**Hand-over note: crimper head for a staple fibre line**

The customer makes polyester staple fibre and is renewing its tow crimping lines. They need a stuffer-box crimper head: two driven rolls push the tow into a chamber, where it folds against the plug ahead of it. We would build 40 a year. Works cost should stay below €15,000.

**Duty**
- Wet tow up to 9 ktex at up to 180 m/min, three shifts. It arrives as a band up to 30 mm wide and leaves into a trough for bands of 15 to 25 mm.
- At least 300 N of nip force per mm of band width with the chamber full.
- The rolls also start bare and must not touch.
- Crimp must be adjustable from the panel while running.
- Roll surfaces below 60 °C.
- Roll bearings: 25,000 h.

**Handling**
- Rolls open by at least 8 mm for threading, and stay open if the air fails.
- A lap of tow round a roll must stop the line.
- Rolls are reground by up to 0.8 mm on the diameter and go back into the same head.
- Hands must not reach the nip through the inlet (ISO 13857). An interlocked hood covers the rest.

**Fit to the line**
- Four M10 bolts, 176 x 190 mm apart. Tow level is 145 mm above the bedplate.
- Two cardan shafts give up to 30 N m each. Their flanges are 70 mm across, with four M5 on a 60 mm circle and a 45 mm centring bore. They accept roll centres 100 to 140 mm apart.
- Air at 7 bar, water at 3 bar and 2 l/min a roll, both in 8 mm tube; 24 V DC.
- Under the hood: 350 mm along the rolls, 460 mm high.
- The hoist lifts 120 kg.

Everything gets wet with spin finish and is hosed down.

**Design reasoning**

**Force at the nip**

1. **Design loads.** I take 200 m/min and 36 N m a roll, a little above the line's limits. The packed plug also lifts the upper roll. I allow 1.65 kN for that, an estimate to be tested.

2. **Band 20 mm wide.** It needs 300 x 20 + 1650 = 7.65 kN. A 25 mm band would need about 9.6 kN, which is more than the cylinder below can give.

3. **Upper roll on a pivoted carrier.** A cylinder straight above a sliding roll would need about 115 mm of bore at 7 bar, so the next size up, and slideways among wet fibre. I hinge the carrier 133 mm behind the nip and press 67 mm in front of it. A 100 mm bore gives 7854 mm² x 0.7 = 5.5 kN, and the lever makes that 5.5 x 200/133 = 8.3 kN. The carrier's weight brings it to 8.7 kN. A full chamber leaves 7.0 kN, or 350 N/mm.

4. **Compact cylinder.** It hangs in a cradle on two trunnions, because the carrier swings through 3.9 degrees. An ISO 15552 cylinder of this bore has a body of about 158 mm and would reach 506 mm in height. The compact one is 64 mm long and ends at 412 mm.

**Rolls that can be cooled, reground and lifted out**

5. **Centres 120 mm.** The bearing seats are 90 mm across. At 100 mm centres, with the same 6 mm slit between the caps, only 2 mm of cap would remain over the seat; at 120 mm there are 12 mm. At 140 mm the same torque pushes the tow a seventh less. The rolls turn at 200,000/(π x 120) = 530 rpm.

6. **Tyre on a shaft.** A 440C tyre at 55 HRC is shrunk onto a 17-4PH shaft with 0.09 mm of interference. A one-piece hard roll would scrap its shaft with its tread. The tyre also closes a water groove 6 mm wide and 3 mm deep. Water enters through a siphon tube and returns around it, so one shaft end serves both ways. The ports look sideways, because an axial fitting and its tube bend would pass the 350 mm limit.

7. **Bearings.** A needle bearing on each side carries 8.7/2 = 4.35 kN. With a usual rating of 36 kN, (36/4.35)^(10/3) million turns at 530 rpm is about 36,000 h. A preloaded angular contact pair on the drive side fixes the roll endwise, since the tyre has only 0.05 mm beside each side plate. Base and carrier are split on the roll axes, so each unit comes out once the top plate, side frames and carrier, then its blade and caps are off.

**Closing the force loop**

8. **Open side frames.** Two full plates of 332 x 364 x 20 mm would weigh 38 kg; the open frames weigh about 6 kg. Even with holes for the bearings, the plates would take the head past 120 kg. Hollow dowels around the post screws carry the lift. A front one sees about 1 kN over 20 mm², or 50 N/mm².

9. **Two stops.** They hold the cold, bare rolls 0.05 mm apart and keep the carrier level. They stand 249 mm from the pivot, so a setting error is about halved at the nip. Each carries 8.7 x 133/249/2 = 2.3 kN without tow.

**A chamber that stays close to moving rolls**

10. **Blades on dovetail slides.** The chamber is 20.1 mm wide and 8 mm high at the tips. Each 420 steel blade stands 0.08 mm off its roll. Push and pull screws set it, and a brass gib locks it against a solid guide. After a regrind of 0.8 mm the tip must advance 1.1 mm; the slide has room for 1.3 mm.

11. **Sides.** Hardened side plates bolt to the lower blade. Bronze cheek discs close the sides of the nip and are set by screws. They come out without disturbing the blades.

12. **Air-loaded flap.** A weight or spring could not be set from the panel. A 32 mm cylinder at 6 bar gives 480 N at 44 mm, or 21 N m. The gate moves from 12.6 to 0.25 mm.

**Inlet and stopping**

13. **Inlet.** Curved guides gather the band to 19.6 mm. Two sheet guards stand 20 mm apart, and with the guides they form a slot that starts 147 mm before the nip. ISO 13857 asks for 120 mm at this opening, counted from where the rolls can draw a finger in, some 26 mm before the nip. A slot from 124 mm would leave only 98 mm.

14. **Lap switch.** A lap lifts the carrier, and a flag behind the pivot leaves an inductive switch. A broken lead also stops the line.

**Making 40 a year**

- Base, carrier, frames and top plate: C45 cut from plate, relieved, milled and nickel plated. Castings would need patterns for few pieces, and stainless blocks would cost more. Cutters must reach every pocket, so inside corners are rounded.
- Bearing seats: ground in line with the caps on. Each cap then belongs to its seat.
- Housings, covers and hubs: turned C45, plated, with fits and threads masked.
- Shafts: turned, drilled and ground. Tyres: turned, hardened, bored by grinding, then finished on the shaft.
- Blades, flap and side plates: 420 steel, milled, induction hardened and ground; the blades' roll arcs are wire-cut.
- Guards and switch plates: laser-cut stainless; the guards are also bent.
- Guides, gibs, slides, caps and housings are the same pieces at both rolls.
- Bought: cylinders, bearings, seals, check valve, fittings, switch, nipples, screws and dowels.

**Assembly**

1. Shrink on the tyres and grind the rolls as a pair. Add sleeves, siphon bushes, V-rings, housings and bearings.
2. Fit the pivot stands, lay the lower roll in the base, close caps and covers, and add the hub and water head.
3. Fit the lower guides, then the slide with its blade and side plates from the front.
4. Fit stops and inlet.
5. Build the carrier aside with its roll, upper blade, flap and flap cylinder.
6. Lower the carrier, shim it sideways, push in the pivot pin and clamp it.
7. Add side frames, then the top plate with cradle and cylinder; join the clevis.
8. Set nip and blades, then fit the cheeks from the inlet side. Turn by hand and test for leaks.

**Check against the brief**

| Target | Verdict |
|---|---|
| 9 ktex, 180 m/min, 30 N m | Drive sized for 200 m/min and 36 N m; crimping to be tested |
| Band in 30, out 15 to 25 mm | Met: inlet opens to 37.6, chamber 20.1 |
| 300 N/mm | 350 by calculation, which leaves 7.0 - 6.0 = 1.0 kN for cylinder friction, lost air pressure and a higher plug lift; nip force and plug lift to be tested |
| Bare rolls apart | Set to 0.05 mm under air, but shown only cold: rolls 40 K warmer than base and carrier grow by 120 x 40 x 0.00001 = 0.05 mm and would touch. The stops must be set wider by this growth, or with warm rolls; recheck warm |
| Crimp set from the panel | By flap pressure, which needs a regulator on the line's panel; range to be tested |
| Roll below 60 °C | To be tested; 2 l/min warmed by 10 K carries off 1.4 kW |
| Bearings 25,000 h | Needle bearings 36,000 h by calculation; the ball pair's life is still to be worked out, with preload and shaft bending, and the pair to be tested |
| Opening 8 mm | Met: 9 mm |
| Open without air | Check valve, to be tested; two loose props hold the carrier up for threading |
| Lap stops the line | To be tested |
| Regrind 0.8 mm | Met: blades advance 1.1 of 1.3 mm; the chamber then loses about 1 mm of height at the tips |
| Inlet reach | Met: the gap between the rolls is down to 12 mm some 26 mm before the nip line and can draw a finger in; the 20 mm slot starts 147 mm before that line, which leaves 147 - 26 = 121 mm. The guards' lead-in ends 161 mm before the nip line; the room for it at the line's tow feed is to be checked. The guides' drawing must allow no height above 20 mm, where the standard asks for a longer distance |
| Mounting, tow level, shafts, supplies | Met: four M10 on 176 x 190, tow at 145, centres 120; flanges 70 with four M5 on 60 and a 45 spigot; 8 mm push-in fittings, 24 V switch |
| 350 x 460 mm | Met: 317 x 412, and about 418 high with the rolls open, without tubes and lead |
| 120 kg | Met: about 100 kg, estimated |
| Wash-down | Plating and seals to be tested |
| €15,000 | Not costed, which must be done before release; plated C45, no patterns and shared pieces serve it |

**Weak spots still open**

- The plug bends the blade tips toward the rolls. I estimate contact at about 5 MPa cold, but at (0.08 - 0.024)/0.016 = 3.5 MPa with a roll 40 K warmer than its base. I expect about 3 MPa, but if all the torque of both rolls went into the plug, 1200 N on 161 mm² would make 7.5 MPa; this needs testing, and a wider tip gap or a stiffer tip.
- The stops must be set alike within 0.02 mm, which takes a dial gauge.
- A thick tow lifts the carrier, and the gate then shuts less tightly; the gap left over the thickest tow has to be worked out.
- The lap flag moves only 49/133 = 0.37 mm per mm of nip opening, so its trip point needs care and must be set to a measured lap.

**Fingers between the rolls**

Nothing but trapped air holds the open carrier, and a leak or a wrongly switched valve could close the rolls on a hand. So two loose props go with each head, and both must stand in place before anyone threads the tow. Each is a 134 mm length of 40 x 40 x 5 mm square tube in 304 stainless, with one side cut away to leave it 30 mm deep. It slips round a gap stop from outside the side frame and stands on the base, under the carrier. Its handle, a 12 x 1 mm tube 150 mm long, keeps the hand outside.

The closed carrier lies 120 mm above the base, so a prop stops it 14 mm higher, with the rolls still 14 x 133/229 = 8.1 mm apart. The raised carrier leaves the prop a little over 1 mm of play. Either prop alone can bear the full load, 8.7 x 133/229 = 5.1 kN. On one 30 x 5 mm side that is 34 N/mm², and about four times as much, 136 N/mm², where the tilted carrier presses on its edge; 304 yields at about 210.

The props are loose tools, and the model that follows doesn't show them.

design.py (build123d, millimetres) builds the pieces and their assembly, and ends with product, the parts list, where each made piece names the folder of its shop programs. Its other words: bodies: what moves as one, the first standing still; joins: how the copies of a body hold; joints: a tree, each at 0 in the pose drawn; after: joints that move first; flexible: thin and springy; stops: copies that meet at the end of a range; loops: pins that close a linkage; cables: drawn only; order: each copy with the way it comes from, and how far; show: about six seconds of the product at work; stands: false if it is held, hung or bolted down; mounted: what a wall, door or bench holds; along: threaded on before the wire is fixed; part_of: the larger machine; yearly: how many are made in a year; spec: the ratings, loads, sizes and flows of such a product; drives: what moves each axis; tools: tool points with their payload; harnesses: wires and cables with their ends, holds and runs, cut to length; tolerances: datums, sizes and fits that matter, by piece. Part 1 of 4:

FILE: design.py
"""Stuffer-box crimper head for fibre tow, rolls 120 x 20.

x runs along the rolls, with the drive flanges at -x. The tow enters at +y and leaves at -y; y = 0 lies at the rolls.
Roll pieces are built along their own z, counted from the middle of the roll, with their own +x toward the nip.
Chamber pieces are built about the nip.
"""

from math import acos, atan2, ceil, copysign, cos, degrees, hypot, radians, sin, sqrt, tan

from build123d import *


# ---------------------------------------------------------------- standard sizes
PITCH = {3: 0.5, 4: 0.7, 5: 0.8, 6: 1, 8: 1.25, 10: 1.5, 12: 1.75}  # ISO 261 coarse
FINE_PITCH = 1.5
CORE = {3: 2.5, 4: 3.3, 5: 4.2, 6: 5, 8: 6.8, 10: 8.5, 12: 10.2}
CLEAR = {4: 4.5, 5: 5.5, 6: 6.6, 8: 9, 10: 11}  # ISO 273 medium
SINK_D = {4: 8, 5: 9, 6: 11, 8: 14.5, 10: 17.5}
SINK = {4: 4.5, 5: 5.5, 6: 6.5, 8: 8.5, 10: 11}
HEAD_D = {4: 7, 5: 8.5, 6: 10, 8: 13, 10: 16}  # ISO 4762
KEY_AF = {4: 3, 5: 4, 6: 5, 8: 6, 10: 8}
NUT_T, THIN_NUT_T = 5.2, 3  # ISO 4032 and ISO 4035 M6
COUNTERSUNK = 2.24  # ISO 10642 head, in diameters
POINT = 0.3  # a drill's point, in diameters
CUTTER_R = 3.2  # inside corners of the small milled pieces
G18, G18_PITCH, G18_DEPTH = 9.73, 0.907, 8.5  # ISO 228 G1/8
G14, G14_PITCH, G14_DEPTH = 13.16, 1.337, 12.5  # ISO 228 G1/4
G18_CORE = 8.8
RELIEF = {8: (6.4, 2), 12: (9.5, 3), 35: (32.7, 3)}  # thread undercuts: diameter and width
TUBE_D, FITTING_D, FITTING_L, FITTING_STUD, COLLET_L, COLLET_AT = 8, 13.8, 19, 6, 5, 14  # push-in 8
RUN, SLIP, PRESS = 0.04, 0.02, 0.04  # running play, locating play and interference, on the diameter
SHIM_RING = 0.5  # DIN 988, picked in steps of 0.05 at assembly
DOWEL_D, PLATE_DOWEL_D, PIN_GRIP = 5, 6, 0.02  # ISO 2338; the hole that keeps a pin is reamed under size
DOWEL_DEPTH = 7  # for one half of a 5 x 12 dowel
DOWEL_SLOT = 1  # of two blind dowel holes one is a slot, this much longer than wide

# ---------------------------------------------------------------- main sizes
HALF_W = 102.5
FRONT, BACK = -140, 150
ROLL_D, ROLL_W = 120, 20
NIP_GAP = 0.05  # bare rolls, with the carrier pressed onto its stops
LOWER_Z = 85
NIP_Z = LOWER_Z + ROLL_D / 2
UPPER_Z = LOWER_Z + ROLL_D
PIVOT_Y, PIVOT_Z, PIVOT_D = 133, 226, 16

# ---------------------------------------------------------------- base
WINDOW_X, WINDOW_Z, WINDOW_R = 57, (15, 64), 12
WELL_X, WELL_Y, WELL_R = 57.5, (-63, 80), 11  # opening round the lower roll
FOOT_POCKET_X, FOOT_POCKET_Y, FOOT_POCKET_R = 73, -96, 10.5
FOOT_X, FOOT_Y = 88, (-115, 75)
HEEL_Y, HEEL_Z = 92, 20
SUMP_X, SUMP_Y, SUMP_H = 82, 50, 20  # the opening widens underneath
MARK_X, MARK_Z, MARK = 65, 35, (6, 1.5, 0.5)  # setting marks beside the window

# ---------------------------------------------------------------- side frames and top plate
FRAME_T, POST_D, FRAME_H, FRAME_R = 20, 19, 364, 5.5
FRAME_X = HALF_W - FRAME_T / 2
SLEEVE_D, SLEEVE_BORE, SLEEVE_L, SLEEVE_SEAT = 8, 6.2, 20, 4  # hollow dowels round the post screws carry the roll load
SPACER_BORE, SPACER_D, SPACER_T = SLEEVE_D + 0.1, 14, 4
POST_THREAD = 11  # behind the sleeves
POST_Y = FRONT - SPACER_T - POST_D
REAR_Y = BACK + POST_D
KNEE_Y = 102  # where the 45 degree strut leaves the top bar
TOP_BAR, STRUT_RUN = 11, 26
RAIL_Z, RAIL_T, RAIL_STEP_Y = (291, 310), 4, 30
FRONT_SCREW_Z, REAR_SCREW_Z = (9, 76), (30, 65)
TOP_T, TOP_BEVEL = 20, 19.5
TOP_Z = FRAME_H + TOP_T
OPENING_X, OPENING_Y, OPENING_R = 73, (-135, 10), 8.5
NOTCH_X, NOTCH_Y = 15, 72  # room for the check valve and its pilot tube
TOP_SCREW_Y, TOP_DOWEL_Y = (POST_Y + POST_D / 2, -92, -42, 65), 20
LIFT_X, LIFT_Y = 88, -10  # M10 for two ISO 3266 lifting eyes, over the centre of mass

# ---------------------------------------------------------------- upper carrier, pivot and gap stops
CARRIER_H, SHELF_T, CARRIER_BACK, SLOPE_Y = 71, 17.5, 80, -79
SHELF_Z = UPPER_Z + SHELF_T
BAY_X, BAY_Y, BAY_R = 57.5, -77, 12
ROOM_X, ROOM_R, ROOM_STEPS = 14, 11, ((-66, 36), (-54, 63))  # stepped channel over the upper roll, open at the back to clear laps
HOIST_X, HOIST_Y = 22, -13  # M8 for two ISO 3266 lifting eyes, over the carrier's centre of mass
ARM_X, ARM_R, ARM_ROOT_R = (40, 70.5), 16, 11
STAND_T, STAND_Y, STAND_SHOULDER = 30, 90, 80
STAND_X = HALF_W - STAND_T / 2
STAND_SCREW_Y, STAND_DOWEL_Y, STAND_SINK = (102, 122), (112, 140), 18
CLAMP_Y, CLAMP_SCREW_Y, CLAMP_SLIT = PIVOT_Y - 22, PIVOT_Y - 14, 1.5  # each stand is slit and clamps the pin
PIVOT_PLAY = 0.015  # of the ground pin in its bushes, once they are pressed in
PIVOT_BUSH = (20, 20, 26, 1.49)  # outside, length, flange, flange thickness
PIVOT_SHIM_D = 22  # the shims are lapped to centre the upper blade, with 0.02 of end float
BUSH_GROOVE, BUSH_HOLE = (3, 0.5), 2  # grease grooves round the middle of a bush: width and depth
PIVOT_NIPPLE_X = ARM_X[1] - PIVOT_BUSH[1] / 2
PIVOT_WASHER_D, PIVOT_WASHER_T = 22, 4
STOP_X, STOP_Y = 80.5, -116  # a stop on each side keeps the loaded carrier from twisting; the left one stands behind its post
STOP_PIN_D, STOP_SINK_D, STOP_FLOOR = 15, 20, 13
STOP_THREAD, STOP_HEAD_D, STOP_HEAD_T, STOP_AF = 14, 24, 6.5, 19
STOP_L, STOP_TRAVEL = 86, 16.4  # the screw meets the raised carrier's pin before it leaves its thread
STOP_Z, STOP_CONE, STOP_ROOT_R, STOP_NECK = 143, 3, 2, 20  # the thread starts a neck's length under the stop face
STOP_NUT_T = 12.8
NUT_TRAVEL = STOP_Z - STOP_NECK - LOWER_Z - STOP_NUT_T  # of the lock nut, to the end of the thread

# ---------------------------------------------------------------- bearing caps
CAP_W, CAP_L, CAP_H, CAP_CHAMFER = HALF_W - WELL_X, 120, 57, 29
CAP_X = HALF_W - CAP_W / 2
CAP_SCREW_X, CAP_SCREW_Y, CAP_GRIP = 12, 50, 28
CAP_DOWEL_DEPTH = 11  # in base and carrier, reamed through the cap once it is screwed on
NIPPLE_X, NIPPLE_Y, NIPPLE_STUD, NIPPLE_DEPTH = -17, -36, 5.5, 8
NIPPLE_Z = CAP_H - CAP_CHAMFER + CAP_L / 2 + NIPPLE_Y
GREASE_D, GREASE_L = 3, 22  # grease ways

# ---------------------------------------------------------------- roll units: stations from the middle of the roll
SEAT_D = 90  # ISO 286 H6, ground in line with the caps on, which then belong to their seats
FLANGE_D, FLANGE_T = 130, 14
FLANGE_END = HALF_W + FLANGE_T
COVER_PCD, COVER_ANGLES = 110, (60, 180, 300)
FLANGE_ANGLES = (120, 240)  # screws under the covers
HOUSING_AT, LABYRINTH_AT, NEEDLE_AT = 38, 41, 50
NEEDLE_BORE, NEEDLE_RACE, NEEDLE_D, NEEDLE_W = 40, 48, 62, 22  # ISO 15 NA4908 RS, its seal toward the roll
RACE_AT, RACE_W = NEEDLE_AT - 0.5, NEEDLE_W + 1  # its inner ring
V_RING_BORE, V_RING_D, V_RING_W = NEEDLE_RACE - 1, 57, 7  # V-ring VA-50, whose free bore is 45
HOUSING_LIP = NEEDLE_RACE + 2  # bore of the face that the V-ring seals on
RING_AT, RING_W, RING_BORE = NEEDLE_AT + NEEDLE_W, 5, 56  # spacers; the outer one is ground to centre the tyre
BALL_AT = RING_AT + RING_W
BALL_BORE, BALL_RACE, BALL_D, BALL_W = 35, 46.8, 72, 17  # ISO 15 7207 B, a preloaded pair face to face
NUT_D, NUT_W = 52, 8  # DIN 981 KM7
CORE_D, SHRINK, GROOVE_W, GROOVE_DEPTH = 90, 0.09, 6, 3  # under the tyre
CORE_W = ROLL_W - 0.6  # only the tyre runs close to the side plates
COLLAR_D, COLLAR_AT, COLLAR_PLAY = 94, CORE_W / 2 - 1.5, 1  # the hot tyre is dropped against this collar
COVER_T, CONE_D, CONE_TOP, CONE_H = 11, 86, 60, 8
COVER_END = FLANGE_END + COVER_T
COVER_SPIGOT = BALL_D - 0.1  # ISO 286 e8 in the bearing bore
ORING_BORE, ORING_CORD, ORING_AT = 69, 1.5, FLANGE_END - 2.5  # ISO 3601 69 x 1.5 on the covers' spigots
ORING_ROOT, ORING_GROOVE = BALL_D - 1.6 * ORING_CORD, (ORING_AT - 1, ORING_AT + 1)  # squeezes the cord by a fifth
SEAL_BORE, SEAL_D, SEAL_W = 42, 55, 7  # DIN 3760 42 x 55 x 7
HUB_AT, HUB_END, HUB_D, HUB_BORE = BALL_AT + 2 * BALL_W, 166.5, 50, 30  # inner end and bore
SPIGOT_AT = HUB_AT + SHIM_RING  # through a shim the drive cover clamps the pair's outer rings together
HUB_FLANGE_D, HUB_FLANGE_T, HUB_PCD, HUB_BOLT, RECESS_D, RECESS = 70, 7, 60, 5, 38, 5
PILOT_D, PILOT_H = 45, 3  # centres the cardan shaft's flange
HUB_NECK = COVER_END + CONE_H + 2
HUB_WASHER_D, HUB_WASHER_SPIGOT = RECESS_D - 0.5, 3
DRIVE_END = HUB_END - RECESS - HUB_WASHER_SPIGOT - 1
KEY_W, KEY_H, KEY_L, KEY_SEAT, KEY_HUB, KEY_AT = 8, 7, 36, 4, 3.3, 136  # DIN 6885 A
GRUB_AT = 148  # set screw on the key
ROLL_TURN = 10  # the keys stand this far from the nip
JOURNAL_END, BALL_SEAT_END = BALL_AT - 1, HUB_AT - 0.5  # each seat ends short of what it carries
WHEEL_RELIEF = (2, 0.3)  # DIN 509 grinding undercuts: width and depth
GREASE_GROOVE, GREASE_GROOVE_D = (RING_AT, CAP_X - NIPPLE_X + 2), SEAT_D - 2
LABYRINTH_BORE, LABYRINTH_GROOVES, LABYRINTH_GROOVE = NEEDLE_RACE + 0.4, (1, 3.3, 5.6), (1.5, 2)  # width and depth
SPACER_OD, SPACER_GROOVE, SPACER_HOLE = BALL_D - 0.1, 1, 1.5  # outer spacer with its grease ways
INNER_SPACER = (NEEDLE_BORE + 0.1, NEEDLE_RACE - 1.5, BALL_AT - RACE_AT - RACE_W)
LEAK_D = 3

# ---------------------------------------------------------------- roll cooling
TAIL_D, TAIL_AT, TAIL_END = 25, 101, 126  # the hardened sleeve that both seals run on
TAIL_BORE, TAIL_LEAD = 20, (22.5, 3.4)  # DIN 3760 lead-in of 20 degrees: diameter and length
TAIL_SEAT, TAIL_NECK, NUT_THREAD_END = TAIL_BORE + PIN_GRIP, 22.5, BALL_AT + NUT_W + 2  # a puller gets behind the sleeve at the neck
TAIL_SEAL_D, GREASE_SEAL_AT, NECK_AT = 35, TAIL_AT + 2, 110.5  # DIN 3760 25 x 35 x 7
CIRCLIP_D, CIRCLIP_T, CIRCLIP_GROOVE = 37, 1.5, (NECK_AT + 3, NECK_AT + 4.6)  # DIN 472 35 backs the water seal against the pressure
WATER_SEAL_AT = CIRCLIP_GROOVE[1]
END_COVER_T, BOSS_D, VENT_AT, HEAD_AT = 6, 66, 124.5, 128
HEAD_W, HEAD_T, HEAD_SPIGOT_D, HEAD_SCREWS = 52, 19, 42, 38
RETURN_AT, FEED_AT = 137.5, 139.5
WATER_BORE, WATER_STEP, WATER_END = 14, 8, 14
SPOKE_D, SPOKE_AT, SPOKE_LEAN = 4, 0.2, 13  # drillings to the groove
SPOKES = [((s * CORE_D / 2, 0, s * SPOKE_AT), (-s * cos(radians(SPOKE_LEAN)), 0, s * sin(radians(SPOKE_LEAN)))) for s in (-1, 1)]
SIPHON_D, SIPHON_BORE, SIPHON_TIP, SIPHON_SEAT = 8, 6, 4.5, 8
SIPHON_SEAT_D, FEED_BORE = SIPHON_D + 0.03, 7  # bored solder seat in the head, and the shaft's bore beyond the tip
SIPHON_BUSH = (SIPHON_D + 0.2, 12, 10)  # carries the tip and parts feed from return: bore, outside, length
SIPHON_BUSH_GRIP, SIPHON_BUSH_CONE = 0.08, 1.4
RETURN_Y, PORT_D, PORT_DRILLED = -9.5, 5, G18_DEPTH + 2.5
SHAFT_SEATS = ((TAIL_SEAT, -TAIL_AT, -TAIL_END), (NEEDLE_BORE, -RACE_AT, -JOURNAL_END), (NEEDLE_BORE, RACE_AT, JOURNAL_END),
               (BALL_BORE, JOURNAL_END, BALL_SEAT_END), (HUB_BORE, BALL_SEAT_END, DRIVE_END))  # ground: diameter, shoulder, end

# ---------------------------------------------------------------- load cylinder, cradle and clevis
LOAD_Y = -67
TRUNNION_Z = FRAME_H + TOP_T / 2
TRUNNION_D, TRUNNION_THREAD, TRUNNION_L, TRUNNION_HEAD = 10, 12, 40, (18, 5)  # thread and journal
TRUNNION_SOCKET, TRUNNION_CROWN, TRUNNION_SHOULDER = (6, 3.5), 4, HALF_W - OPENING_X - 0.5
TRUNNION_BUSH = (13, 10, 18, 0.9)
CRADLE_X, CRADLE_L, CRADLE_T, CRADLE_Z, CHEEK_TOP = 72, 120, 10, 338, 88
LOAD_Z = CRADLE_Z + CRADLE_T
LOAD_BORE, LOAD_W, LOAD_H, LOAD_BOLTS, LOAD_SINK = 100, 117, 64, 94, 14  # bore and bolts
LOAD_STROKE, LOAD_LIFT = 20, 13  # the rest is reserve for reground rolls
LOAD_CAP, LOAD_PISTON, LOAD_ROD_D, LOAD_THREAD, LOAD_STUD = 12, 22, 30, 16, 20
LOAD_PORT_Y, LOAD_PORT_Z = 65, (14, 52)
ORIFICE_D, ORIFICE_L, ORIFICE_KEY = 1.8, 6, 6  # holds the piston to 50 mm/s and damps the roll over a thick place in the tow
CHECK_VALVE = (19, 22, 33)  # keeps the raised roll up if the air fails: diameter, branch and length from the port
SIGNAL_TEE = (16, 14, 23)  # air that lowers the roll also opens the check valve
SIGNAL_D, SIGNAL_SOCKET, SIGNAL_DEPTH, BRANCH_AT = 4, (9, 10), 13, 5  # push-in 4 in line with each port, and the foot of the branch
CLEVIS_Z, CLEVIS_PIN_D = 302, 10
CLEVIS_W, CLEVIS_GAP, CLEVIS_UP, CLEVIS_DOWN, CLEVIS_THROAT, CLEVIS_BEVEL = 24, 12, 23, 13.5, 14, 4
CLEVIS_TAPPED, CLEVIS_DRILLED = 14.5, 17
PIN_HEAD, PIN_CROWN, CLIP_GROOVE, CLIP_AT = (13, 3), 2.5, (8, 1.1), CLEVIS_W + 0.1
ROD_NUT_T = 8
ROD_SHOULDER_Z = CLEVIS_Z + CLEVIS_UP + ROD_NUT_T
EYE_UP, EYE_DOWN, EYE_THREAD, EYE_L, EYE_BAR, EYE_BEVEL = 9, 11, 12, 44, 28, 2.5
EYE_TAPPED, EYE_PLAY = 22, 0.8  # the play in the clevis lets the carrier be shimmed sideways

# ---------------------------------------------------------------- blade slides: heights from the roll axis toward the nip
GUIDE_X, GUIDE_H, GUIDE_L = (23, 56.5), 26, 74
GUIDE_Y = FRONT + GUIDE_L / 2  # guides and gib are alike at both ends, so that they serve turned over on the carrier
GUIDE_SCREW_X, GUIDE_SCREW_Y = 45, [GUIDE_Y + n * 26 for n in (-1, 0, 1)]
GUIDE_DOWEL_X, GUIDE_DOWEL_Y, GUIDE_LIP = 51, [GUIDE_Y + n * 20 for n in (-1, 1)], GUIDE_X[0] + 0.3
GIB_W, GIB_H, GIB_PLAY, GIB_SCREW_Y, GIB_SCREW_Z = 10, 18, 0.2, [GUIDE_Y + n * 13 for n in (-1, 1)], 10.5
GIB_SCREW_L, GIB_HEAD, GIB_DOG = 30, (8, 5), (4, 3)  # DIN 561 M6; spanners reach head and nut between the guide and the left stop
DIMPLE_D, DIMPLE = GIB_DOG[0] + 0.5, 1.5  # the screws' seats keep the gib from sliding out
SLIDE_H, SLIDE_FOOT, SLIDE_Y, SLIDE_TRAVEL = 23, 30, (-137, -62), 3  # foot and travel
REGRIND = 1.3  # a blade follows its reground roll by this much at most
DOVETAIL, DOVETAIL_LAND = 60, 1  # with 2 N m on its screws the gib wedges the slide against the right guide and onto its deck, by 3.9 kN
DOVETAIL_H = (SLIDE_FOOT - GUIDE_X[0]) * tan(radians(DOVETAIL))
BRACKET_W, BRACKET_T, BRACKET_Z, BRACKET_NOSE = 52, 15, (-19, 16), (6, 10)
BRACKET_SCREW_X, BRACKET_SCREW_Z = 13, -10
PUSH_X, ADJUST_Z = 15.5, 7
BRACKET_Y = FRONT - BRACKET_T
OUTLET_W, OUTLET_Z, OUTLET_T, TONGUE_T, TONGUE_R, OUTLET_STEP, OUTLET_BEVEL = 44, (23, 44), 7, 4, 8, 1.5, 1.2
OUTLET_HOLE_X, OUTLET_HOLE_D, OUTLET_SINK_D = 13, 4, 6  # for the line's outlet chute
BLADE_SCREW_Y, BLADE_DOWEL_Y, SHIM_T = (-90, -72), (-126, -81), 0.5

# ---------------------------------------------------------------- chamber: heights from the nip
CHAMBER_W = ROLL_W + 0.1
CHAMBER_H, OUTLET_DROP = 8, 4
TIP_GAP = 0.08  # cold and empty; the plug bends a tip toward its roll by 0.016 at most for each MPa
TIP_LAND, BLADE_RELIEF, BLADE_HEEL = 0.2, 0.7, -57
BLADE_BACK = ROLL_D / 2 - SLIDE_H - SHIM_T
PLATE_T, PLATE_Z, PLATE_BACK, PLATE_LEAD = 25, (-28, 22), 28, 4
PLATE_X = CHAMBER_W / 2 + PLATE_T
PLATE_SCREWS = ((-124, -16), (-82, -19))
PLATE_DOWELS = ((-103, -17), (-58, -15))
LUG_W, LUG_Z, LUG_L = 4, (-7, -1), (2, 11)
CHEEK_Y, CHEEK_D, CHEEK_T, STEM_D, STEM_L = -4, 24, 4, 8, 3  # a cheek comes out through its side plate and between the housings
BUTTON_AT, BUTTON_L, BUTTON_CONE = ROLL_W / 2 + CHEEK_T, 16, 2.5
PULLER, PULLER_DEPTH = 3, 7  # thread for a rod that turns or draws the cheek through the slit between the caps
HOLDER_L, HOLDER_H, HOLDER_T, HOLDER_SCREW_Y, HOLDER_TAPPED = 48, 16, 6, 19, 7  # the bore drains past it
HOLDER_END = PLATE_X + HOLDER_T
CHEEK_SCREW_L, CHEEK_SCREW_TIP = 20, 1.5  # ISO 4027 M6; the spanner reaches its nut from the inlet side
CHEEK_TRAVEL = PLATE_X - BUTTON_AT - BUTTON_L
CHEEK_SCREW_END = BUTTON_AT + BUTTON_L - BUTTON_CONE + CHEEK_SCREW_TIP / 2 + CHEEK_SCREW_L

# ---------------------------------------------------------------- flap and its cylinder
HINGE_Y, HINGE_Z, HINGE_D, KNUCKLE_R, KNUCKLE_W = -64, 12, 4, 4.5, 8
NOSE_R, NOSE_GAP = 7, 0.1  # the flap's nose turns in a socket of the upper blade, over the chamber's whole width
LIP_ANGLE, KNUCKLE_LEAN, KNUCKLE_ROOT = 25, 22, (0.3, 1)  # the roof laps under the nose to this angle before the hinge
HINGE_BORE, FORK_W, FORK_END, FORK_R = HINGE_D + 0.03, KNUCKLE_W + 0.12, KNUCKLE_R + 5, 0.5  # the knuckle keeps the flap off the side plates
FORK_FLOOR = KNUCKLE_R + FORK_R  # the knuckle's pocket is closed toward the tow
FLAP_W, FLAP_TOP = ROLL_W - 0.1, 18.5
GATE_L, TAIL_ROOT = 60, 65  # from the hinge to the edge that holds the tow back, and to the tail that lands on the lug
ROOF_Z = HINGE_Z + NOSE_R + NOSE_GAP
FLAP_Y = -108
LINK_Z, LINK_D, LINK_W, LINK_R, LINK_SLOT = 26, 4, 4, 4.5, 7
LINK_THROAT = LINK_R + 2  # the push rod's fork clears the lug at each angle of the flap
LINK_HEAD, LINK_CLIP, CLIP_WINDOW = (6, 1.5), (3.2, 7, 0.6), (-10, 4.5)  # DIN 6799 3.2, fitted through a window on the right
LINK_WAY_D, LUG_ROOM = LINK_HEAD[0] + 1, (-6, 6)  # the link pin's way in and the lug's slot in the upper blade
FLAP_TRAVEL = 9.2  # of the rod, until the gate stands 0.25 off the lower blade; the rest of the stroke shuts it over a nip of 4
LINK_ANGLE = degrees(atan2(FLAP_TRAVEL / 2, HINGE_Y - FLAP_Y))  # the slot is square to the rod at half travel, and doesn't push it aside
FLAP_SHUT = 2 * LINK_ANGLE
POINTER_Y, POINTER_D, POINTER_HOLE, POINTER_L, POINTER_GRIP = -138.2, 1.5, 1.55, 24, 3
PUSH_ROD_D, PUSH_ROD_STUD, TOMMY_D, TOMMY_AT = 10, 10, 3.5, 8  # a tommy bar tightens it
FLAP_BORE, FLAP_CYL_W, FLAP_CYL_H, FLAP_BOLTS, FLAP_RIB_X = 32, 46, 41, 34, 29  # bore and bolts
FLAP_STROKE, FLAP_CAP, FLAP_PISTON, FLAP_ROD_D, FLAP_ROD_OUT = 15, 12, 9, 16, 7
FLAP_PORT_Y, FLAP_PORT_Z = -30.5, (14, 33.5)
FLAP_ROD_Z, ROD_HOLE_D, ROD_SLOT_W = SHELF_Z - FLAP_ROD_OUT, FLAP_ROD_D + 2, FLAP_ROD_D + 1
PUSH_ROD_L = FLAP_ROD_Z - NIP_Z - LINK_Z

# ---------------------------------------------------------------- inlet and lap switch
INLET_W, INLET_Y = 70, (86, 147)
INLET_GAP, INLET_NOSE_Y, INLET_FLARE, INLET_GUIDE_H = ROLL_W - 0.4, 35, 9, 20  # the tow arrives narrower than the rolls
INLET_SCREW_X, INLET_SCREW_Y = 28, (92, 104)
INLET_DOWELS = ((17, 91), (28, 114))  # locate each guide on the block
BLOCK_DOWEL_X, BLOCK_DOWEL_Y = 20, 116  # and the block on the base
GUARD_T, GUARD_ANGLE, GUARD_GAP, GUARD_CORNER = 2, 40, 4, 3  # the nose points at the roll's axis and ends a gap short of the tyre
GUARD_Y = ((ROLL_D - INLET_GUIDE_H) / 2 / tan(radians(GUARD_ANGLE)), 150)  # bends; ISO 13857: an opening of 20 lies 120 from where the rolls draw a finger in, 26 before the nip
GUARD_FLANGES = (GUARD_Y[0] / cos(radians(GUARD_ANGLE)) - ROLL_D / 2 - GUARD_GAP, 14)  # nose and lead-in
INLET_H = (ROLL_D - INLET_GUIDE_H) / 2 - GUARD_T
SWITCH_Y, SWITCH_Z, SWITCH_D, SWITCH_L, SWITCH_GAP = 182, 238, 12, 50, 2  # IEC 60947-5-2 M12 x 1
SWITCH_X = -ARM_X[0] - SWITCH_GAP
SHEET_T, SWITCH_TAPPED = 5, 9
SWITCH_SLOT = 7  # sets the lift at which the switch trips
SWITCH_SCREWS = ((BACK + POST_D / 2, SWITCH_Z - 9), (BACK + POST_D / 2, SWITCH_Z + 9))
FLAG_SCREW_Y, FLAG_Z, FLAG_RELIEF = (101, 115), (-27, SWITCH_Z - PIVOT_Z), 18
*LEAD_CREST, LEAD_END = [(x, SWITCH_Y, z) for x, z in ((-113, 240), (-124, 240.5), (-135, 239), (-175, 227))]

UP, DOWN = (0, 0, 1), (0, 0, -1)
LEFT, RIGHT = (-1, 0, 0), (1, 0, 0)
FORE, AFT = (0, -1, 0), (0, 1, 0)
SIDES = (-1, 1)
ON_FACE = (Align.CENTER, Align.CENTER, Align.MIN)


# ================================================================ features
def outline(plane, points):
    """A closed sketch through (u, v) corners; a third number rounds that corner."""
    with BuildSketch(plane) as sketch:
        Polygon(*[p[:2] for p in points], align=None)
        for u, v, radius in (p for p in points if len(p) == 3):
            fillet(sketch.vertices().sort_by_distance((u, v, 0))[0], radius)
    return sketch.sketch


def oblong(u0, u1, v0, v1, *radius):
    return [(u0, v0, *radius), (u1, v0, *radius), (u1, v1, *radius), (u0, v1, *radius)]


def along_x(points, x0, x1, mode=Mode.ADD):
    """Extrudes a (y, z) outline."""
    extrude(outline(Plane.YZ.offset(x0), points), x1 - x0, dir=RIGHT, mode=mode)


def along_y(points, y0, y1, mode=Mode.ADD):
    """Extrudes an (x, z) outline."""
    extrude(outline(Plane.XZ.offset(-y0), points), y1 - y0, dir=AFT, mode=mode)


def along_z(points, z0, z1, mode=Mode.ADD):
    """Extrudes an (x, y) outline."""
    extrude(outline(Plane.XY.offset(z0), points), z1 - z0, dir=UP, mode=mode)


def turn(profile, mode=Mode.ADD):
    """Revolves a profile of (diameter, z) corners about z; a third number chamfers that corner."""
    with BuildSketch(Plane.XZ) as sketch:
        Polygon(*[(p[0] / 2, p[1]) for p in profile], align=None)
        for d, z, size in (p for p in profile if len(p) == 3):
            chamfer(sketch.vertices().sort_by_distance((d / 2, z, 0))[0], size)
    revolve(sketch.sketch, Axis.Z, mode=mode)


def hexagon(across_flats, z0, z1, mode=Mode.ADD):
    with BuildSketch(Plane.XY.offset(z0)) as sketch:
        RegularPolygon(across_flats / 2, 6, major_radius=False)
    extrude(sketch.sketch, z1 - z0, mode=mode)


def drill(places, way, d, depth, point=False):
    with Locations(*[Plane(p, z_dir=way) for p in places]):
        Cylinder(d / 2, depth, align=ON_FACE, mode=Mode.SUBTRACT)
        if point:
            with Locations((0, 0, depth)):
                Cone(d / 2, 0, POINT * d, align=ON_FACE, mode=Mode.SUBTRACT)


def tap(places, way, d, depth):
    """Blind threads, drilled three pitches deeper."""
    drill(places, way, CORE[d], depth + 3 * PITCH[d], point=True)
    drill(places, way, d, depth)


def counterbore(places, way, d, through, sink=None):
    drill(places, way, CLEAR[d], through)
    drill(places, way, SINK_D[d], sink or SINK[d])


def countersink(places, way, d):
    with Locations(*[Plane(p, z_dir=way) for p in places]):
        Cone(d / 2, 0, d / 2, align=ON_FACE, mode=Mode.SUBTRACT)


def rod_slot(width, z0, z1, ends=(-REGRIND, SLIDE_TRAVEL)):
    """Room for the flap's push rod wherever the slide is set."""
    with BuildSketch(Plane.XY.offset(z0)) as sketch:
        with Locations((0, FLAP_Y + sum(ends) / 2)):
            SlotCenterToCenter(ends[1] - ends[0], width, rotation=90)
    extrude(sketch.sketch, z1 - z0, mode=Mode.SUBTRACT)


def dowel_holes(places, way, grip=0):
    """For one half of a 5 x 12 dowel."""
    drill(places, way, DOWEL_D - grip, DOWEL_DEPTH, point=True)


def dowel_pair(places, way, d=DOWEL_D, depth=DOWEL_DEPTH):
    """A slot and a hole for two dowels that stand in another piece; the slot points at the hole, and takes up the error of their distance."""
    slot, hole = map(Vector, places)
    drill([hole], way, d, depth, point=True)
    with BuildSketch(Plane(slot, x_dir=hole - slot, z_dir=way)) as sketch:
        SlotCenterToCenter(DOWEL_SLOT, d + SLIP)
    extrude(sketch.sketch, depth, dir=way, mode=Mode.SUBTRACT)


def flank(z):
    """The point at this height on the right flank of a slide's dovetail."""
    return SLIDE_FOOT - z / tan(radians(DOVETAIL)), z


def guide_face(z0, z1):
    """What faces a slide from its right, from z1 down to z0."""
    return [(GUIDE_LIP, z1), flank((SLIDE_FOOT - GUIDE_LIP) * tan(radians(DOVETAIL))), flank(z0)]


def circle_of(pcd, angles, z):
    return [(pcd / 2 * cos(radians(a)), pcd / 2 * sin(radians(a)), z) for a in angles]


def square_of(side, z):
    return [(i * side / 2, j * side / 2, z) for i in SIDES for j in SIDES]


def nip_flat():
    """The flat that lets two flanges stand closer than their diameter."""
    along_z(oblong(CAP_H, FLANGE_D, -FLANGE_D, FLANGE_D), 0, HUB_END, Mode.SUBTRACT)


def split_face(z, nip):
    """What base and carrier share on the plane of their roll's axis; nip is 1 if the nip lies above it, else -1."""
    inward = (0, 0, -nip)
    drill([(-HALF_W, 0, z)], RIGHT, SEAT_D, 2 * HALF_W)
    ends = [(i * CAP_X, j * CAP_SCREW_Y) for i in SIDES for j in SIDES]
    tap([(x + k * CAP_SCREW_X, y, z) for x, y in ends for k in SIDES], inward, 6, 14)
    drill([(x, y, z) for x, y in ends], inward, DOWEL_D - PIN_GRIP, CAP_DOWEL_DEPTH, point=True)
    for side in SIDES:
        tap([(side * HALF_W, v, z + nip * u) for u, v, _ in circle_of(COVER_PCD, FLANGE_ANGLES, 0)], (-side, 0, 0), 6, 11)
    guide_holes = [(side * GUIDE_SCREW_X, y, z) for y in GUIDE_SCREW_Y for side in SIDES]
    if nip < 0:
        drill(guide_holes[:4], inward, 6, SHELF_T)
    tap(guide_holes[4:] if nip < 0 else guide_holes, inward, 6, 12)
    dowel_holes([(side * GUIDE_DOWEL_X, y, z) for y in GUIDE_DOWEL_Y for side in SIDES], inward, PIN_GRIP)
    tap([(side * BRACKET_SCREW_X, FRONT, z + nip * BRACKET_SCREW_Z) for side in SIDES], AFT, 6, 9)


# ================================================================ frame
def make_base():
    with BuildPart() as base:
        along_x([(FRONT, 0), (HEEL_Y, 0), (HEEL_Y, HEEL_Z), (BACK, HEEL_Z), (BACK, LOWER_Z), (FRONT, LOWER_Z)], -HALF_W, HALF_W)
        along_y(oblong(-WINDOW_X, WINDOW_X, *WINDOW_Z, WINDOW_R), FRONT, 0, Mode.SUBTRACT)
        along_z(oblong(-SUMP_X, SUMP_X, -SUMP_Y, SUMP_Y, WELL_R), 0, SUMP_H, Mode.SUBTRACT)
        along_z(oblong(-WELL_X, WELL_X, *WELL_Y, WELL_R), 0, LOWER_Z, Mode.SUBTRACT)
        foot_pocket = oblong(FRONT - 2 * FOOT_POCKET_R, FOOT_POCKET_Y, *WINDOW_Z, FOOT_POCKET_R)
        for side in SIDES:
            along_x(foot_pocket, side * FOOT_POCKET_X, side * HALF_W, Mode.SUBTRACT)
        with BuildSketch(Plane.XZ.offset(-FRONT)):
            with Locations(*[(side * MARK_X, MARK_Z) for side in SIDES]):
                SlotOverall(*MARK[:2])
        extrude(amount=-MARK[2], mode=Mode.SUBTRACT)
        split_face(LOWER_Z, 1)
        drill([(side * FOOT_X, FOOT_Y[0], 0) for side in SIDES], UP, CLEAR[10], WINDOW_Z[0])
        counterbore([(side * FOOT_X, FOOT_Y[1], LOWER_Z) for side in SIDES], DOWN, 10, LOWER_Z)
        for y, heights, inward, seat in ((FRONT, FRONT_SCREW_Z, AFT, SLEEVE_SEAT), (BACK, REAR_SCREW_Z, FORE, SLEEVE_SEAT + SPACER_T)):
            post_holes = [(side * FRAME_X, y, z) for side in SIDES for z in heights]
            tap(post_holes, inward, 6, seat + POST_THREAD)
            drill(post_holes, inward, SLEEVE_D, seat)
        counterbore([(side * STAND_X, y, HEEL_Z) for side in SIDES for y in STAND_SCREW_Y], UP, 8, LOWER_Z, STAND_SINK)
        drill([(side * STAND_X, y, LOWER_Z) for side in SIDES for y in STAND_DOWEL_Y], DOWN, DOWEL_D - PIN_GRIP, 11, point=True)
        tap([(side * INLET_SCREW_X, y, LOWER_Z) for side in SIDES for y in INLET_SCREW_Y], DOWN, 6, 12)
        dowel_holes([(side * BLOCK_DOWEL_X, BLOCK_DOWEL_Y, LOWER_Z) for side in SIDES], DOWN, PIN_GRIP)
        drill([(side * STOP_X, STOP_Y, LOWER_Z) for side in SIDES], DOWN, STOP_THREAD, LOWER_Z - WINDOW_Z[1])
    return base.part


def side_frame():
    """The left frame about its middle plane, before the switch's holes."""
    half = FRAME_T / 2
    inside, bar = POST_Y + POST_D, FRAME_H - TOP_BAR

    def strut(z):
        return KNEE_Y - STRUT_RUN + FRAME_H - z

    with BuildPart() as frame:
        along_x([(POST_Y, 0), (inside, 0), (inside, RAIL_Z[0], FRAME_R), (BACK, RAIL_Z[0], FRAME_R), (BACK, HEEL_Z), (REAR_Y, HEEL_Z),
                 (REAR_Y, FRAME_H - (REAR_Y - KNEE_Y)), (KNEE_Y, FRAME_H), (POST_Y, FRAME_H)], -half, half)
        along_x([(inside, RAIL_Z[1], FRAME_R), (strut(RAIL_Z[1]), RAIL_Z[1], FRAME_R), (strut(bar), bar, FRAME_R), (inside, bar, FRAME_R)],
                -half, half, Mode.SUBTRACT)
        along_x(oblong(inside, RAIL_STEP_Y, RAIL_Z[0] - 2 * FRAME_R, RAIL_Z[1] + 2 * FRAME_R), -half, half - RAIL_T, Mode.SUBTRACT)
        for y, heights, inward in ((POST_Y, FRONT_SCREW_Z, AFT), (REAR_Y, REAR_SCREW_Z, FORE)):
            drill([(0, y, z) for z in heights], inward, SLEEVE_D, POST_D)
            drill([(0, y, z) for z in heights], inward, SINK_D[6], SINK[6])
        tap([(0, TOP_SCREW_Y[0], FRAME_H)], DOWN, 8, 11)
        drill([(0, y, FRAME_H) for y in TOP_SCREW_Y[1:]], DOWN, 8, TOP_BAR)
        drill([(0, TOP_DOWEL_Y, FRAME_H)], DOWN, DOWEL_D - PIN_GRIP, TOP_BAR)
    return frame.part


def make_left_frame():
    with BuildPart() as frame:
        add(side_frame())
        tap([(FRAME_T / 2, y, z) for y, z in SWITCH_SCREWS], LEFT, 5, SWITCH_TAPPED)
    return frame.part


def make_right_frame():
    with BuildPart() as frame:
        add(side_frame())
        mirror(about=Plane.YZ, mode=Mode.REPLACE)
    return frame.part


def ring(bore, d, width, edge=0.3):
    with BuildPart() as piece:
        turn([(bore, 0, edge), (d, 0, edge), (d, width, edge), (bore, width, edge)])
    return piece.part


def make_post_spacer():
    return ring(SPACER_BORE, SPACER_D, SPACER_T)


def make_post_sleeve():
    with BuildPart() as sleeve:
        turn([(SLEEVE_BORE, 0), (SLEEVE_D - SLIP, 0, 0.3), (SLEEVE_D - SLIP, SLEEVE_L, 0.3), (SLEEVE_BORE, SLEEVE_L)])
    return sleeve.part


def make_top_plate():
    with BuildPart() as plate:
        along_x([(POST_Y, 0), (KNEE_Y, 0), (KNEE_Y, TOP_T - TOP_BEVEL), (KNEE_Y - TOP_BEVEL, TOP_T), (POST_Y, TOP_T)], -HALF_W, HALF_W)
        along_z(oblong(-OPENING_X, OPENING_X, *OPENING_Y, OPENING_R), 0, TOP_T, Mode.SUBTRACT)
        along_z(oblong(-NOTCH_X, NOTCH_X, LOAD_Y, NOTCH_Y, OPENING_R), 0, TOP_T, Mode.SUBTRACT)
        counterbore([(side * FRAME_X, y, TOP_T) for side in SIDES for y in TOP_SCREW_Y], DOWN, 8, TOP_T)
        drill([(side * FRAME_X, TOP_DOWEL_Y, TOP_T) for side in SIDES], DOWN, DOWEL_D, TOP_T)
        drill([(side * LIFT_X, LIFT_Y, TOP_T) for side in SIDES], DOWN, 10, TOP_T)
        drill([(-HALF_W, LOAD_Y, TOP_T / 2)], RIGHT, TRUNNION_THREAD, 2 * HALF_W)
    return plate.part


def make_pivot_stand():
    height, rear, half = PIVOT_Z - LOWER_Z, PIVOT_Y + ARM_R, STAND_T / 2
    top = height + ARM_R
    with BuildPart() as stand:
        along_x([(STAND_Y, 0), (rear, 0), (rear, top, ARM_R), (CLAMP_Y, top), (CLAMP_Y, height - ARM_R, ARM_R),
                 (STAND_Y, STAND_SHOULDER)], -half, half)
        drill([(-half, PIVOT_Y, height)], RIGHT, PIVOT_D, STAND_T)
        along_x(oblong(CLAMP_Y, PIVOT_Y, height - CLAMP_SLIT / 2, height + CLAMP_SLIT / 2), -half, half, Mode.SUBTRACT)
        tap([(0, CLAMP_SCREW_Y, height)], DOWN, 6, 13)
        counterbore([(0, CLAMP_SCREW_Y, top)], DOWN, 6, ARM_R)
        tap([(0, y, 0) for y in STAND_SCREW_Y], UP, 8, 16)
        dowel_pair([(0, y, 0) for y in STAND_DOWEL_Y], UP, depth=11)
    return stand.part


def make_pivot_pin():
    with BuildPart() as pin:
        turn([(0, -HALF_W), (PIVOT_D - PIVOT_PLAY, -HALF_W, 1), (PIVOT_D - PIVOT_PLAY, HALF_W, 1), (0, HALF_W)])
        for side in SIDES:
            tap([(0, 0, side * HALF_W)], (0, 0, -side), 8, 18)
    return pin.part


def make_pivot_washer():
    return ring(CLEAR[8], PIVOT_WASHER_D, PIVOT_WASHER_T, 0.5)


def bush_groove(length):
    return [(side * BUSH_GROOVE[0] - length) / 2 for side in SIDES]


def flanged_bush(bore, d, length, flange, flange_t):
    """The bore closes to size as the bush is pressed in."""
    with BuildPart() as bush:
        turn([(bore + PRESS, -length, 0.3), (d + PRESS, -length, 0.5), (d + PRESS, 0), (flange, 0), (flange, flange_t), (bore + PRESS, flange_t, 0.3)])
        turn(oblong(bore - 1, bore + 2 * BUSH_GROOVE[1], *bush_groove(length)), Mode.SUBTRACT)
    return bush.part


def make_pivot_bush():
    d, length, *_ = PIVOT_BUSH
    with BuildPart() as bush:
        add(flanged_bush(PIVOT_D, *PIVOT_BUSH))
        turn(oblong(d - 2 * BUSH_GROOVE[1], d + 1, *bush_groove(length)), Mode.SUBTRACT)
        drill([(-d / 2, 0, -length / 2)], RIGHT, BUSH_HOLE, d)
    return bush.part


def make_upper_carrier():
    """Built about the upper roll's axis."""
    pivot = PIVOT_Z - UPPER_Z
    with BuildPart() as carrier:
        along_x([(FRONT, 0), (CARRIER_BACK, 0), (CARRIER_BACK, CARRIER_H), (SLOPE_Y, CARRIER_H), (FRONT, SHELF_T)], -HALF_W, HALF_W)
        with BuildSketch(Plane.YZ.offset(ARM_X[0]), Plane.YZ.offset(-ARM_X[1])):
            Polygon(*oblong(CARRIER_BACK, PIVOT_Y, pivot - ARM_R, pivot + ARM_R), align=None)
            with Locations((PIVOT_Y, pivot)):
                Circle(ARM_R)
        extrude(amount=ARM_X[1] - ARM_X[0])
        rear_edges = carrier.edges().filter_by(Axis.Z).filter_by_position(Axis.Y, CARRIER_BACK - 1, CARRIER_BACK + 1)
        fillet(rear_edges.sort_by(Axis.X)[1:-1], ARM_ROOT_R)
        drill([(-HALF_W, PIVOT_Y, pivot)], RIGHT, PIVOT_BUSH[0], 2 * HALF_W)
        drill([(side * PIVOT_NIPPLE_X, PIVOT_Y, pivot) for side in SIDES], UP, 6, ARM_R + 1)
        along_z(oblong(-BAY_X, BAY_X, FRONT - 2 * BAY_R, BAY_Y, BAY_R), SHELF_T, CARRIER_H, Mode.SUBTRACT)
        for start, height in ROOM_STEPS:
            along_z(oblong(-ROOM_X, ROOM_X, start, CARRIER_BACK + 2 * ROOM_R, ROOM_R), 0, height, Mode.SUBTRACT)
        split_face(0, -1)
        drill([(0, FLAP_Y, 0)], UP, ROD_HOLE_D, SHELF_T)
        drill([(x, FLAP_Y + y, z) for x, y, z in square_of(FLAP_BOLTS, 0)], UP, 5, SHELF_T)
        tap([(0, LOAD_Y, CARRIER_H)], DOWN, EYE_THREAD, EYE_TAPPED)
        tap([(side * HOIST_X, HOIST_Y, CARRIER_H) for side in SIDES], DOWN, 8, 15)
        drill([(side * STOP_X, STOP_Y, 0) for side in SIDES], UP, CLEAR[8], STOP_FLOOR)
        drill([(side * STOP_X, STOP_Y, STOP_FLOOR) for side in SIDES], UP, STOP_SINK_D, CARRIER_H)
        flag_holes = [(-ARM_X[1], y, pivot) for y in FLAG_SCREW_Y]
        drill(flag_holes, RIGHT, 5, ARM_X[1] - ARM_X[0])
        drill(flag_holes, RIGHT, CLEAR[5], FLAG_RELIEF, point=True)
    return carrier.part


def make_stop_pin():
    length = UPPER_Z - STOP_Z
    with BuildPart() as pin:
        turn([(0, 0), (STOP_PIN_D, 0, 1), (STOP_PIN_D, length, 0.3), (0, length)])
        tap([(0, 0, length)], DOWN, 8, 15)
    return pin.part


def make_stop_screw():
    root = -STOP_HEAD_T - STOP_CONE
    with BuildPart() as screw:
        turn([(0, 0), (STOP_HEAD_D, 0, 1), (STOP_HEAD_D, -STOP_HEAD_T), (STOP_THREAD, root), (STOP_THREAD, -STOP_L, 1), (0, -STOP_L)])
        fillet(screw.edges().filter_by(GeomType.CIRCLE).sort_by_distance((0, 0, root))[0], STOP_ROOT_R)
        along_z(oblong(-STOP_AF / 2, STOP_AF / 2, -STOP_HEAD_D, STOP_HEAD_D), -STOP_L, 0, Mode.INTERSECT)
    return screw.part


def make_bearing_cap():
    half = CAP_L / 2
    with BuildPart() as cap:
        along_x([(-half, 0), (half, 0), (half, CAP_H - CAP_CHAMFER), (half - CAP_CHAMFER, CAP_H),
                 (CAP_CHAMFER - half, CAP_H), (-half, CAP_H - CAP_CHAMFER)], -CAP_W / 2, CAP_W / 2)
        drill([(-CAP_W / 2, 0, 0)], RIGHT, SEAT_D, CAP_W)
        counterbore([(i * CAP_SCREW_X, j * CAP_SCREW_Y, CAP_H) for i in SIDES for j in SIDES], DOWN, 6, CAP_H, CAP_H - CAP_GRIP)
        drill([(0, j * CAP_SCREW_Y, 0) for j in SIDES], UP, DOWEL_D, CAP_H)
        tap([(NIPPLE_X, NIPPLE_Y, NIPPLE_Z)], (0, 1, -1), 6, NIPPLE_DEPTH)
        drill([(NIPPLE_X, NIPPLE_Y, NIPPLE_Z)], (0, 1, -1), GREASE_D, GREASE_L)
    return cap.part

# ================================================================ roll units
def make_roll_shaft():
    """Its own +z is the drive end."""
    face, groove, core = CORE_W / 2, GROOVE_W / 2, CORE_D + SHRINK
    floor, (root, neck), (width, depth) = CORE_D - 2 * GROOVE_DEPTH, RELIEF[BALL_BORE], WHEEL_RELIEF
    with BuildPart() as shaft:
        turn([(0, -TAIL_END), (TAIL_SEAT, -TAIL_END, 0.5), (TAIL_SEAT, -TAIL_AT), (TAIL_NECK, -TAIL_AT),
              (TAIL_NECK, -NUT_THREAD_END), (BALL_BORE, -NUT_THREAD_END, 1),
              (BALL_BORE, -JOURNAL_END - neck), (root, -JOURNAL_END - neck), (root, -JOURNAL_END),  # M35 x 1.5 for the KM7 nut
              (NEEDLE_BORE, -JOURNAL_END, 0.5), (NEEDLE_BORE, -RACE_AT), (NEEDLE_RACE, -RACE_AT, 0.5), (NEEDLE_RACE, -face),
              (core, -face, 0.5), (core, -groove), (floor, -groove), (floor, groove), (core, groove),
              (core, COLLAR_AT), (COLLAR_D, COLLAR_AT), (COLLAR_D, face),
              (NEEDLE_RACE, face), (NEEDLE_RACE, RACE_AT, 0.5), (NEEDLE_BORE, RACE_AT), (NEEDLE_BORE, JOURNAL_END, 0.5),
              (BALL_BORE, JOURNAL_END), (BALL_BORE, BALL_SEAT_END, 0.5), (HUB_BORE, BALL_SEAT_END), (HUB_BORE, DRIVE_END, 1), (0, DRIVE_END)])
        for d, shoulder, _ in SHAFT_SEATS:
            turn(oblong(d - 2 * depth, d + 1, shoulder, shoulder + copysign(width, shoulder)), Mode.SUBTRACT)
        roots = [e for e in shaft.edges().filter_by(GeomType.CIRCLE) if abs(e.radius - NEEDLE_RACE / 2) < 0.01 and abs(e.arc_center.Z) < face + 1]
        fillet(roots, 4)
        with BuildSketch(Plane.YZ.offset(HUB_BORE / 2 - KEY_SEAT)):
            with Locations((0, KEY_AT)):
                SlotOverall(KEY_L, KEY_W, rotation=90)
        extrude(amount=KEY_H, mode=Mode.SUBTRACT)
        tap([(0, 0, DRIVE_END)], DOWN, 8, 19)
        drill([(0, 0, -TAIL_END)], UP, WATER_BORE, TAIL_END - WATER_STEP, point=True)
        drill([(0, 0, -TAIL_END)], UP, SIPHON_BUSH[1], TAIL_END + SIPHON_BUSH[2] / 2, point=True)
        drill([(0, 0, -TAIL_END)], UP, FEED_BORE, TAIL_END + WATER_END, point=True)
        for mouth, way in SPOKES:
            drill([mouth], way, SPOKE_D, CORE_D / 2)
    return shaft.part


def make_roll_tyre():
    """Tread and faces have the sizes that they are ground to after shrinking."""
    face, recess = ROLL_W / 2, COLLAR_D + COLLAR_PLAY
    with BuildPart() as tyre:
        turn([(CORE_D, -face, 0.5), (ROLL_D - NIP_GAP, -face), (ROLL_D - NIP_GAP, face), (recess, face), (recess, COLLAR_AT), (CORE_D, COLLAR_AT, 0.5)])
        fillet(tyre.edges().filter_by(GeomType.CIRCLE).sort_by_distance((recess / 2, 0, COLLAR_AT))[0], COLLAR_PLAY / 2)
    return tyre.part


def make_seal_sleeve():
    lead_d, lead = TAIL_LEAD
    with BuildPart() as sleeve:
        turn([(TAIL_BORE, TAIL_AT, 0.3), (TAIL_D, TAIL_AT, 0.3), (TAIL_D, TAIL_END - lead), (lead_d, TAIL_END), (TAIL_BORE, TAIL_END)])
    return sleeve.part


def make_bearing_housing():
    seat = SEAT_D - SLIP  # ISO 286 g6: the cap closes on its split face without pinching the bearings
    with BuildPart() as housing:
        turn([(HOUSING_LIP, HOUSING_AT), (seat, HOUSING_AT, 2), (seat, HALF_W), (FLANGE_D, HALF_W, 0.5), (FLANGE_D, FLANGE_END, 0.5),
              (BALL_D, FLANGE_END, 1), (BALL_D, RING_AT), (NEEDLE_D, RING_AT, 0.5), (NEEDLE_D, LABYRINTH_AT), (HOUSING_LIP, LABYRINTH_AT)])
        turn(oblong(GREASE_GROOVE_D, SEAT_D + 1, *GREASE_GROOVE), Mode.SUBTRACT)
        nip_flat()
        drill(circle_of(COVER_PCD, COVER_ANGLES, FLANGE_END), DOWN, 6, FLANGE_T)
        counterbore(circle_of(COVER_PCD, FLANGE_ANGLES, FLANGE_END), DOWN, 6, FLANGE_T)
        drill([(0, 0, RING_AT + RING_W / 2)], RIGHT, GREASE_D, SEAT_D / 2)
    return housing.part


def make_labyrinth_ring():
    width, bore, (groove_w, depth) = NEEDLE_AT - LABYRINTH_AT, LABYRINTH_BORE, LABYRINTH_GROOVE
    with BuildPart() as labyrinth:
        turn([(bore, 0), (NEEDLE_D - RUN, 0, 0.5), (NEEDLE_D - RUN, width), (RING_BORE, width), (RING_BORE, width - 1), (bore, width - 1)])
        for z in LABYRINTH_GROOVES:
            turn(oblong(bore, bore + 2 * depth, z, z + groove_w), Mode.SUBTRACT)
    return labyrinth.part


def make_inner_spacer():
    return ring(*INNER_SPACER)


def make_outer_spacer():
    with BuildPart() as spacer:
        turn(oblong(RING_BORE, SPACER_OD, 0, RING_W))
        turn(oblong(SPACER_OD - 2 * SPACER_GROOVE, SPACER_OD, SPACER_GROOVE, RING_W - SPACER_GROOVE), Mode.SUBTRACT)
        drill([(-SPACER_OD / 2, 0, RING_W / 2)], RIGHT, SPACER_HOLE, SPACER_OD)
    return spacer.part


def leak_hole(down):
    """Mouth, way, diameter and depth of a drive cover's slanted leak hole."""
    top = COVER_END + CONE_H
    mouth = Vector(down) * (CONE_D + CONE_TOP) / 4 + Vector(0, 0, top)
    return mouth, Vector(down) * (SEAL_D / 2 - 1) + Vector(0, 0, FLANGE_END) - mouth, LEAK_D, top - HUB_AT


def drive_cover(down):
    """down: the way to the floor, where spent grease leaves from behind the seal."""
    top, seal_floor = COVER_END + CONE_H, COVER_END + CONE_H - SEAL_W
    with BuildPart() as cover:
        turn([(BALL_D - 10, SPIGOT_AT), (COVER_SPIGOT, SPIGOT_AT, 0.5), (COVER_SPIGOT, FLANGE_END), (FLANGE_D, FLANGE_END, 0.5), (FLANGE_D, COVER_END, 0.5),
              (CONE_D, COVER_END), (CONE_TOP, top), (SEAL_D, top, 0.5), (SEAL_D, seal_floor), (SEAL_BORE + 2, seal_floor),
              (SEAL_BORE + 2, FLANGE_END), (BALL_D - 10, FLANGE_END)])
        turn(oblong(ORING_ROOT, BALL_D, *ORING_GROOVE), Mode.SUBTRACT)
        nip_flat()
        counterbore(circle_of(COVER_PCD, COVER_ANGLES, COVER_END), DOWN, 6, COVER_T)
        mouth, *drilling = leak_hole(down)
        drill([mouth], *drilling)
    return cover.part


def make_lower_drive_cover():
    return drive_cover(LEFT)


def make_upper_drive_cover():
    return drive_cover(RIGHT)
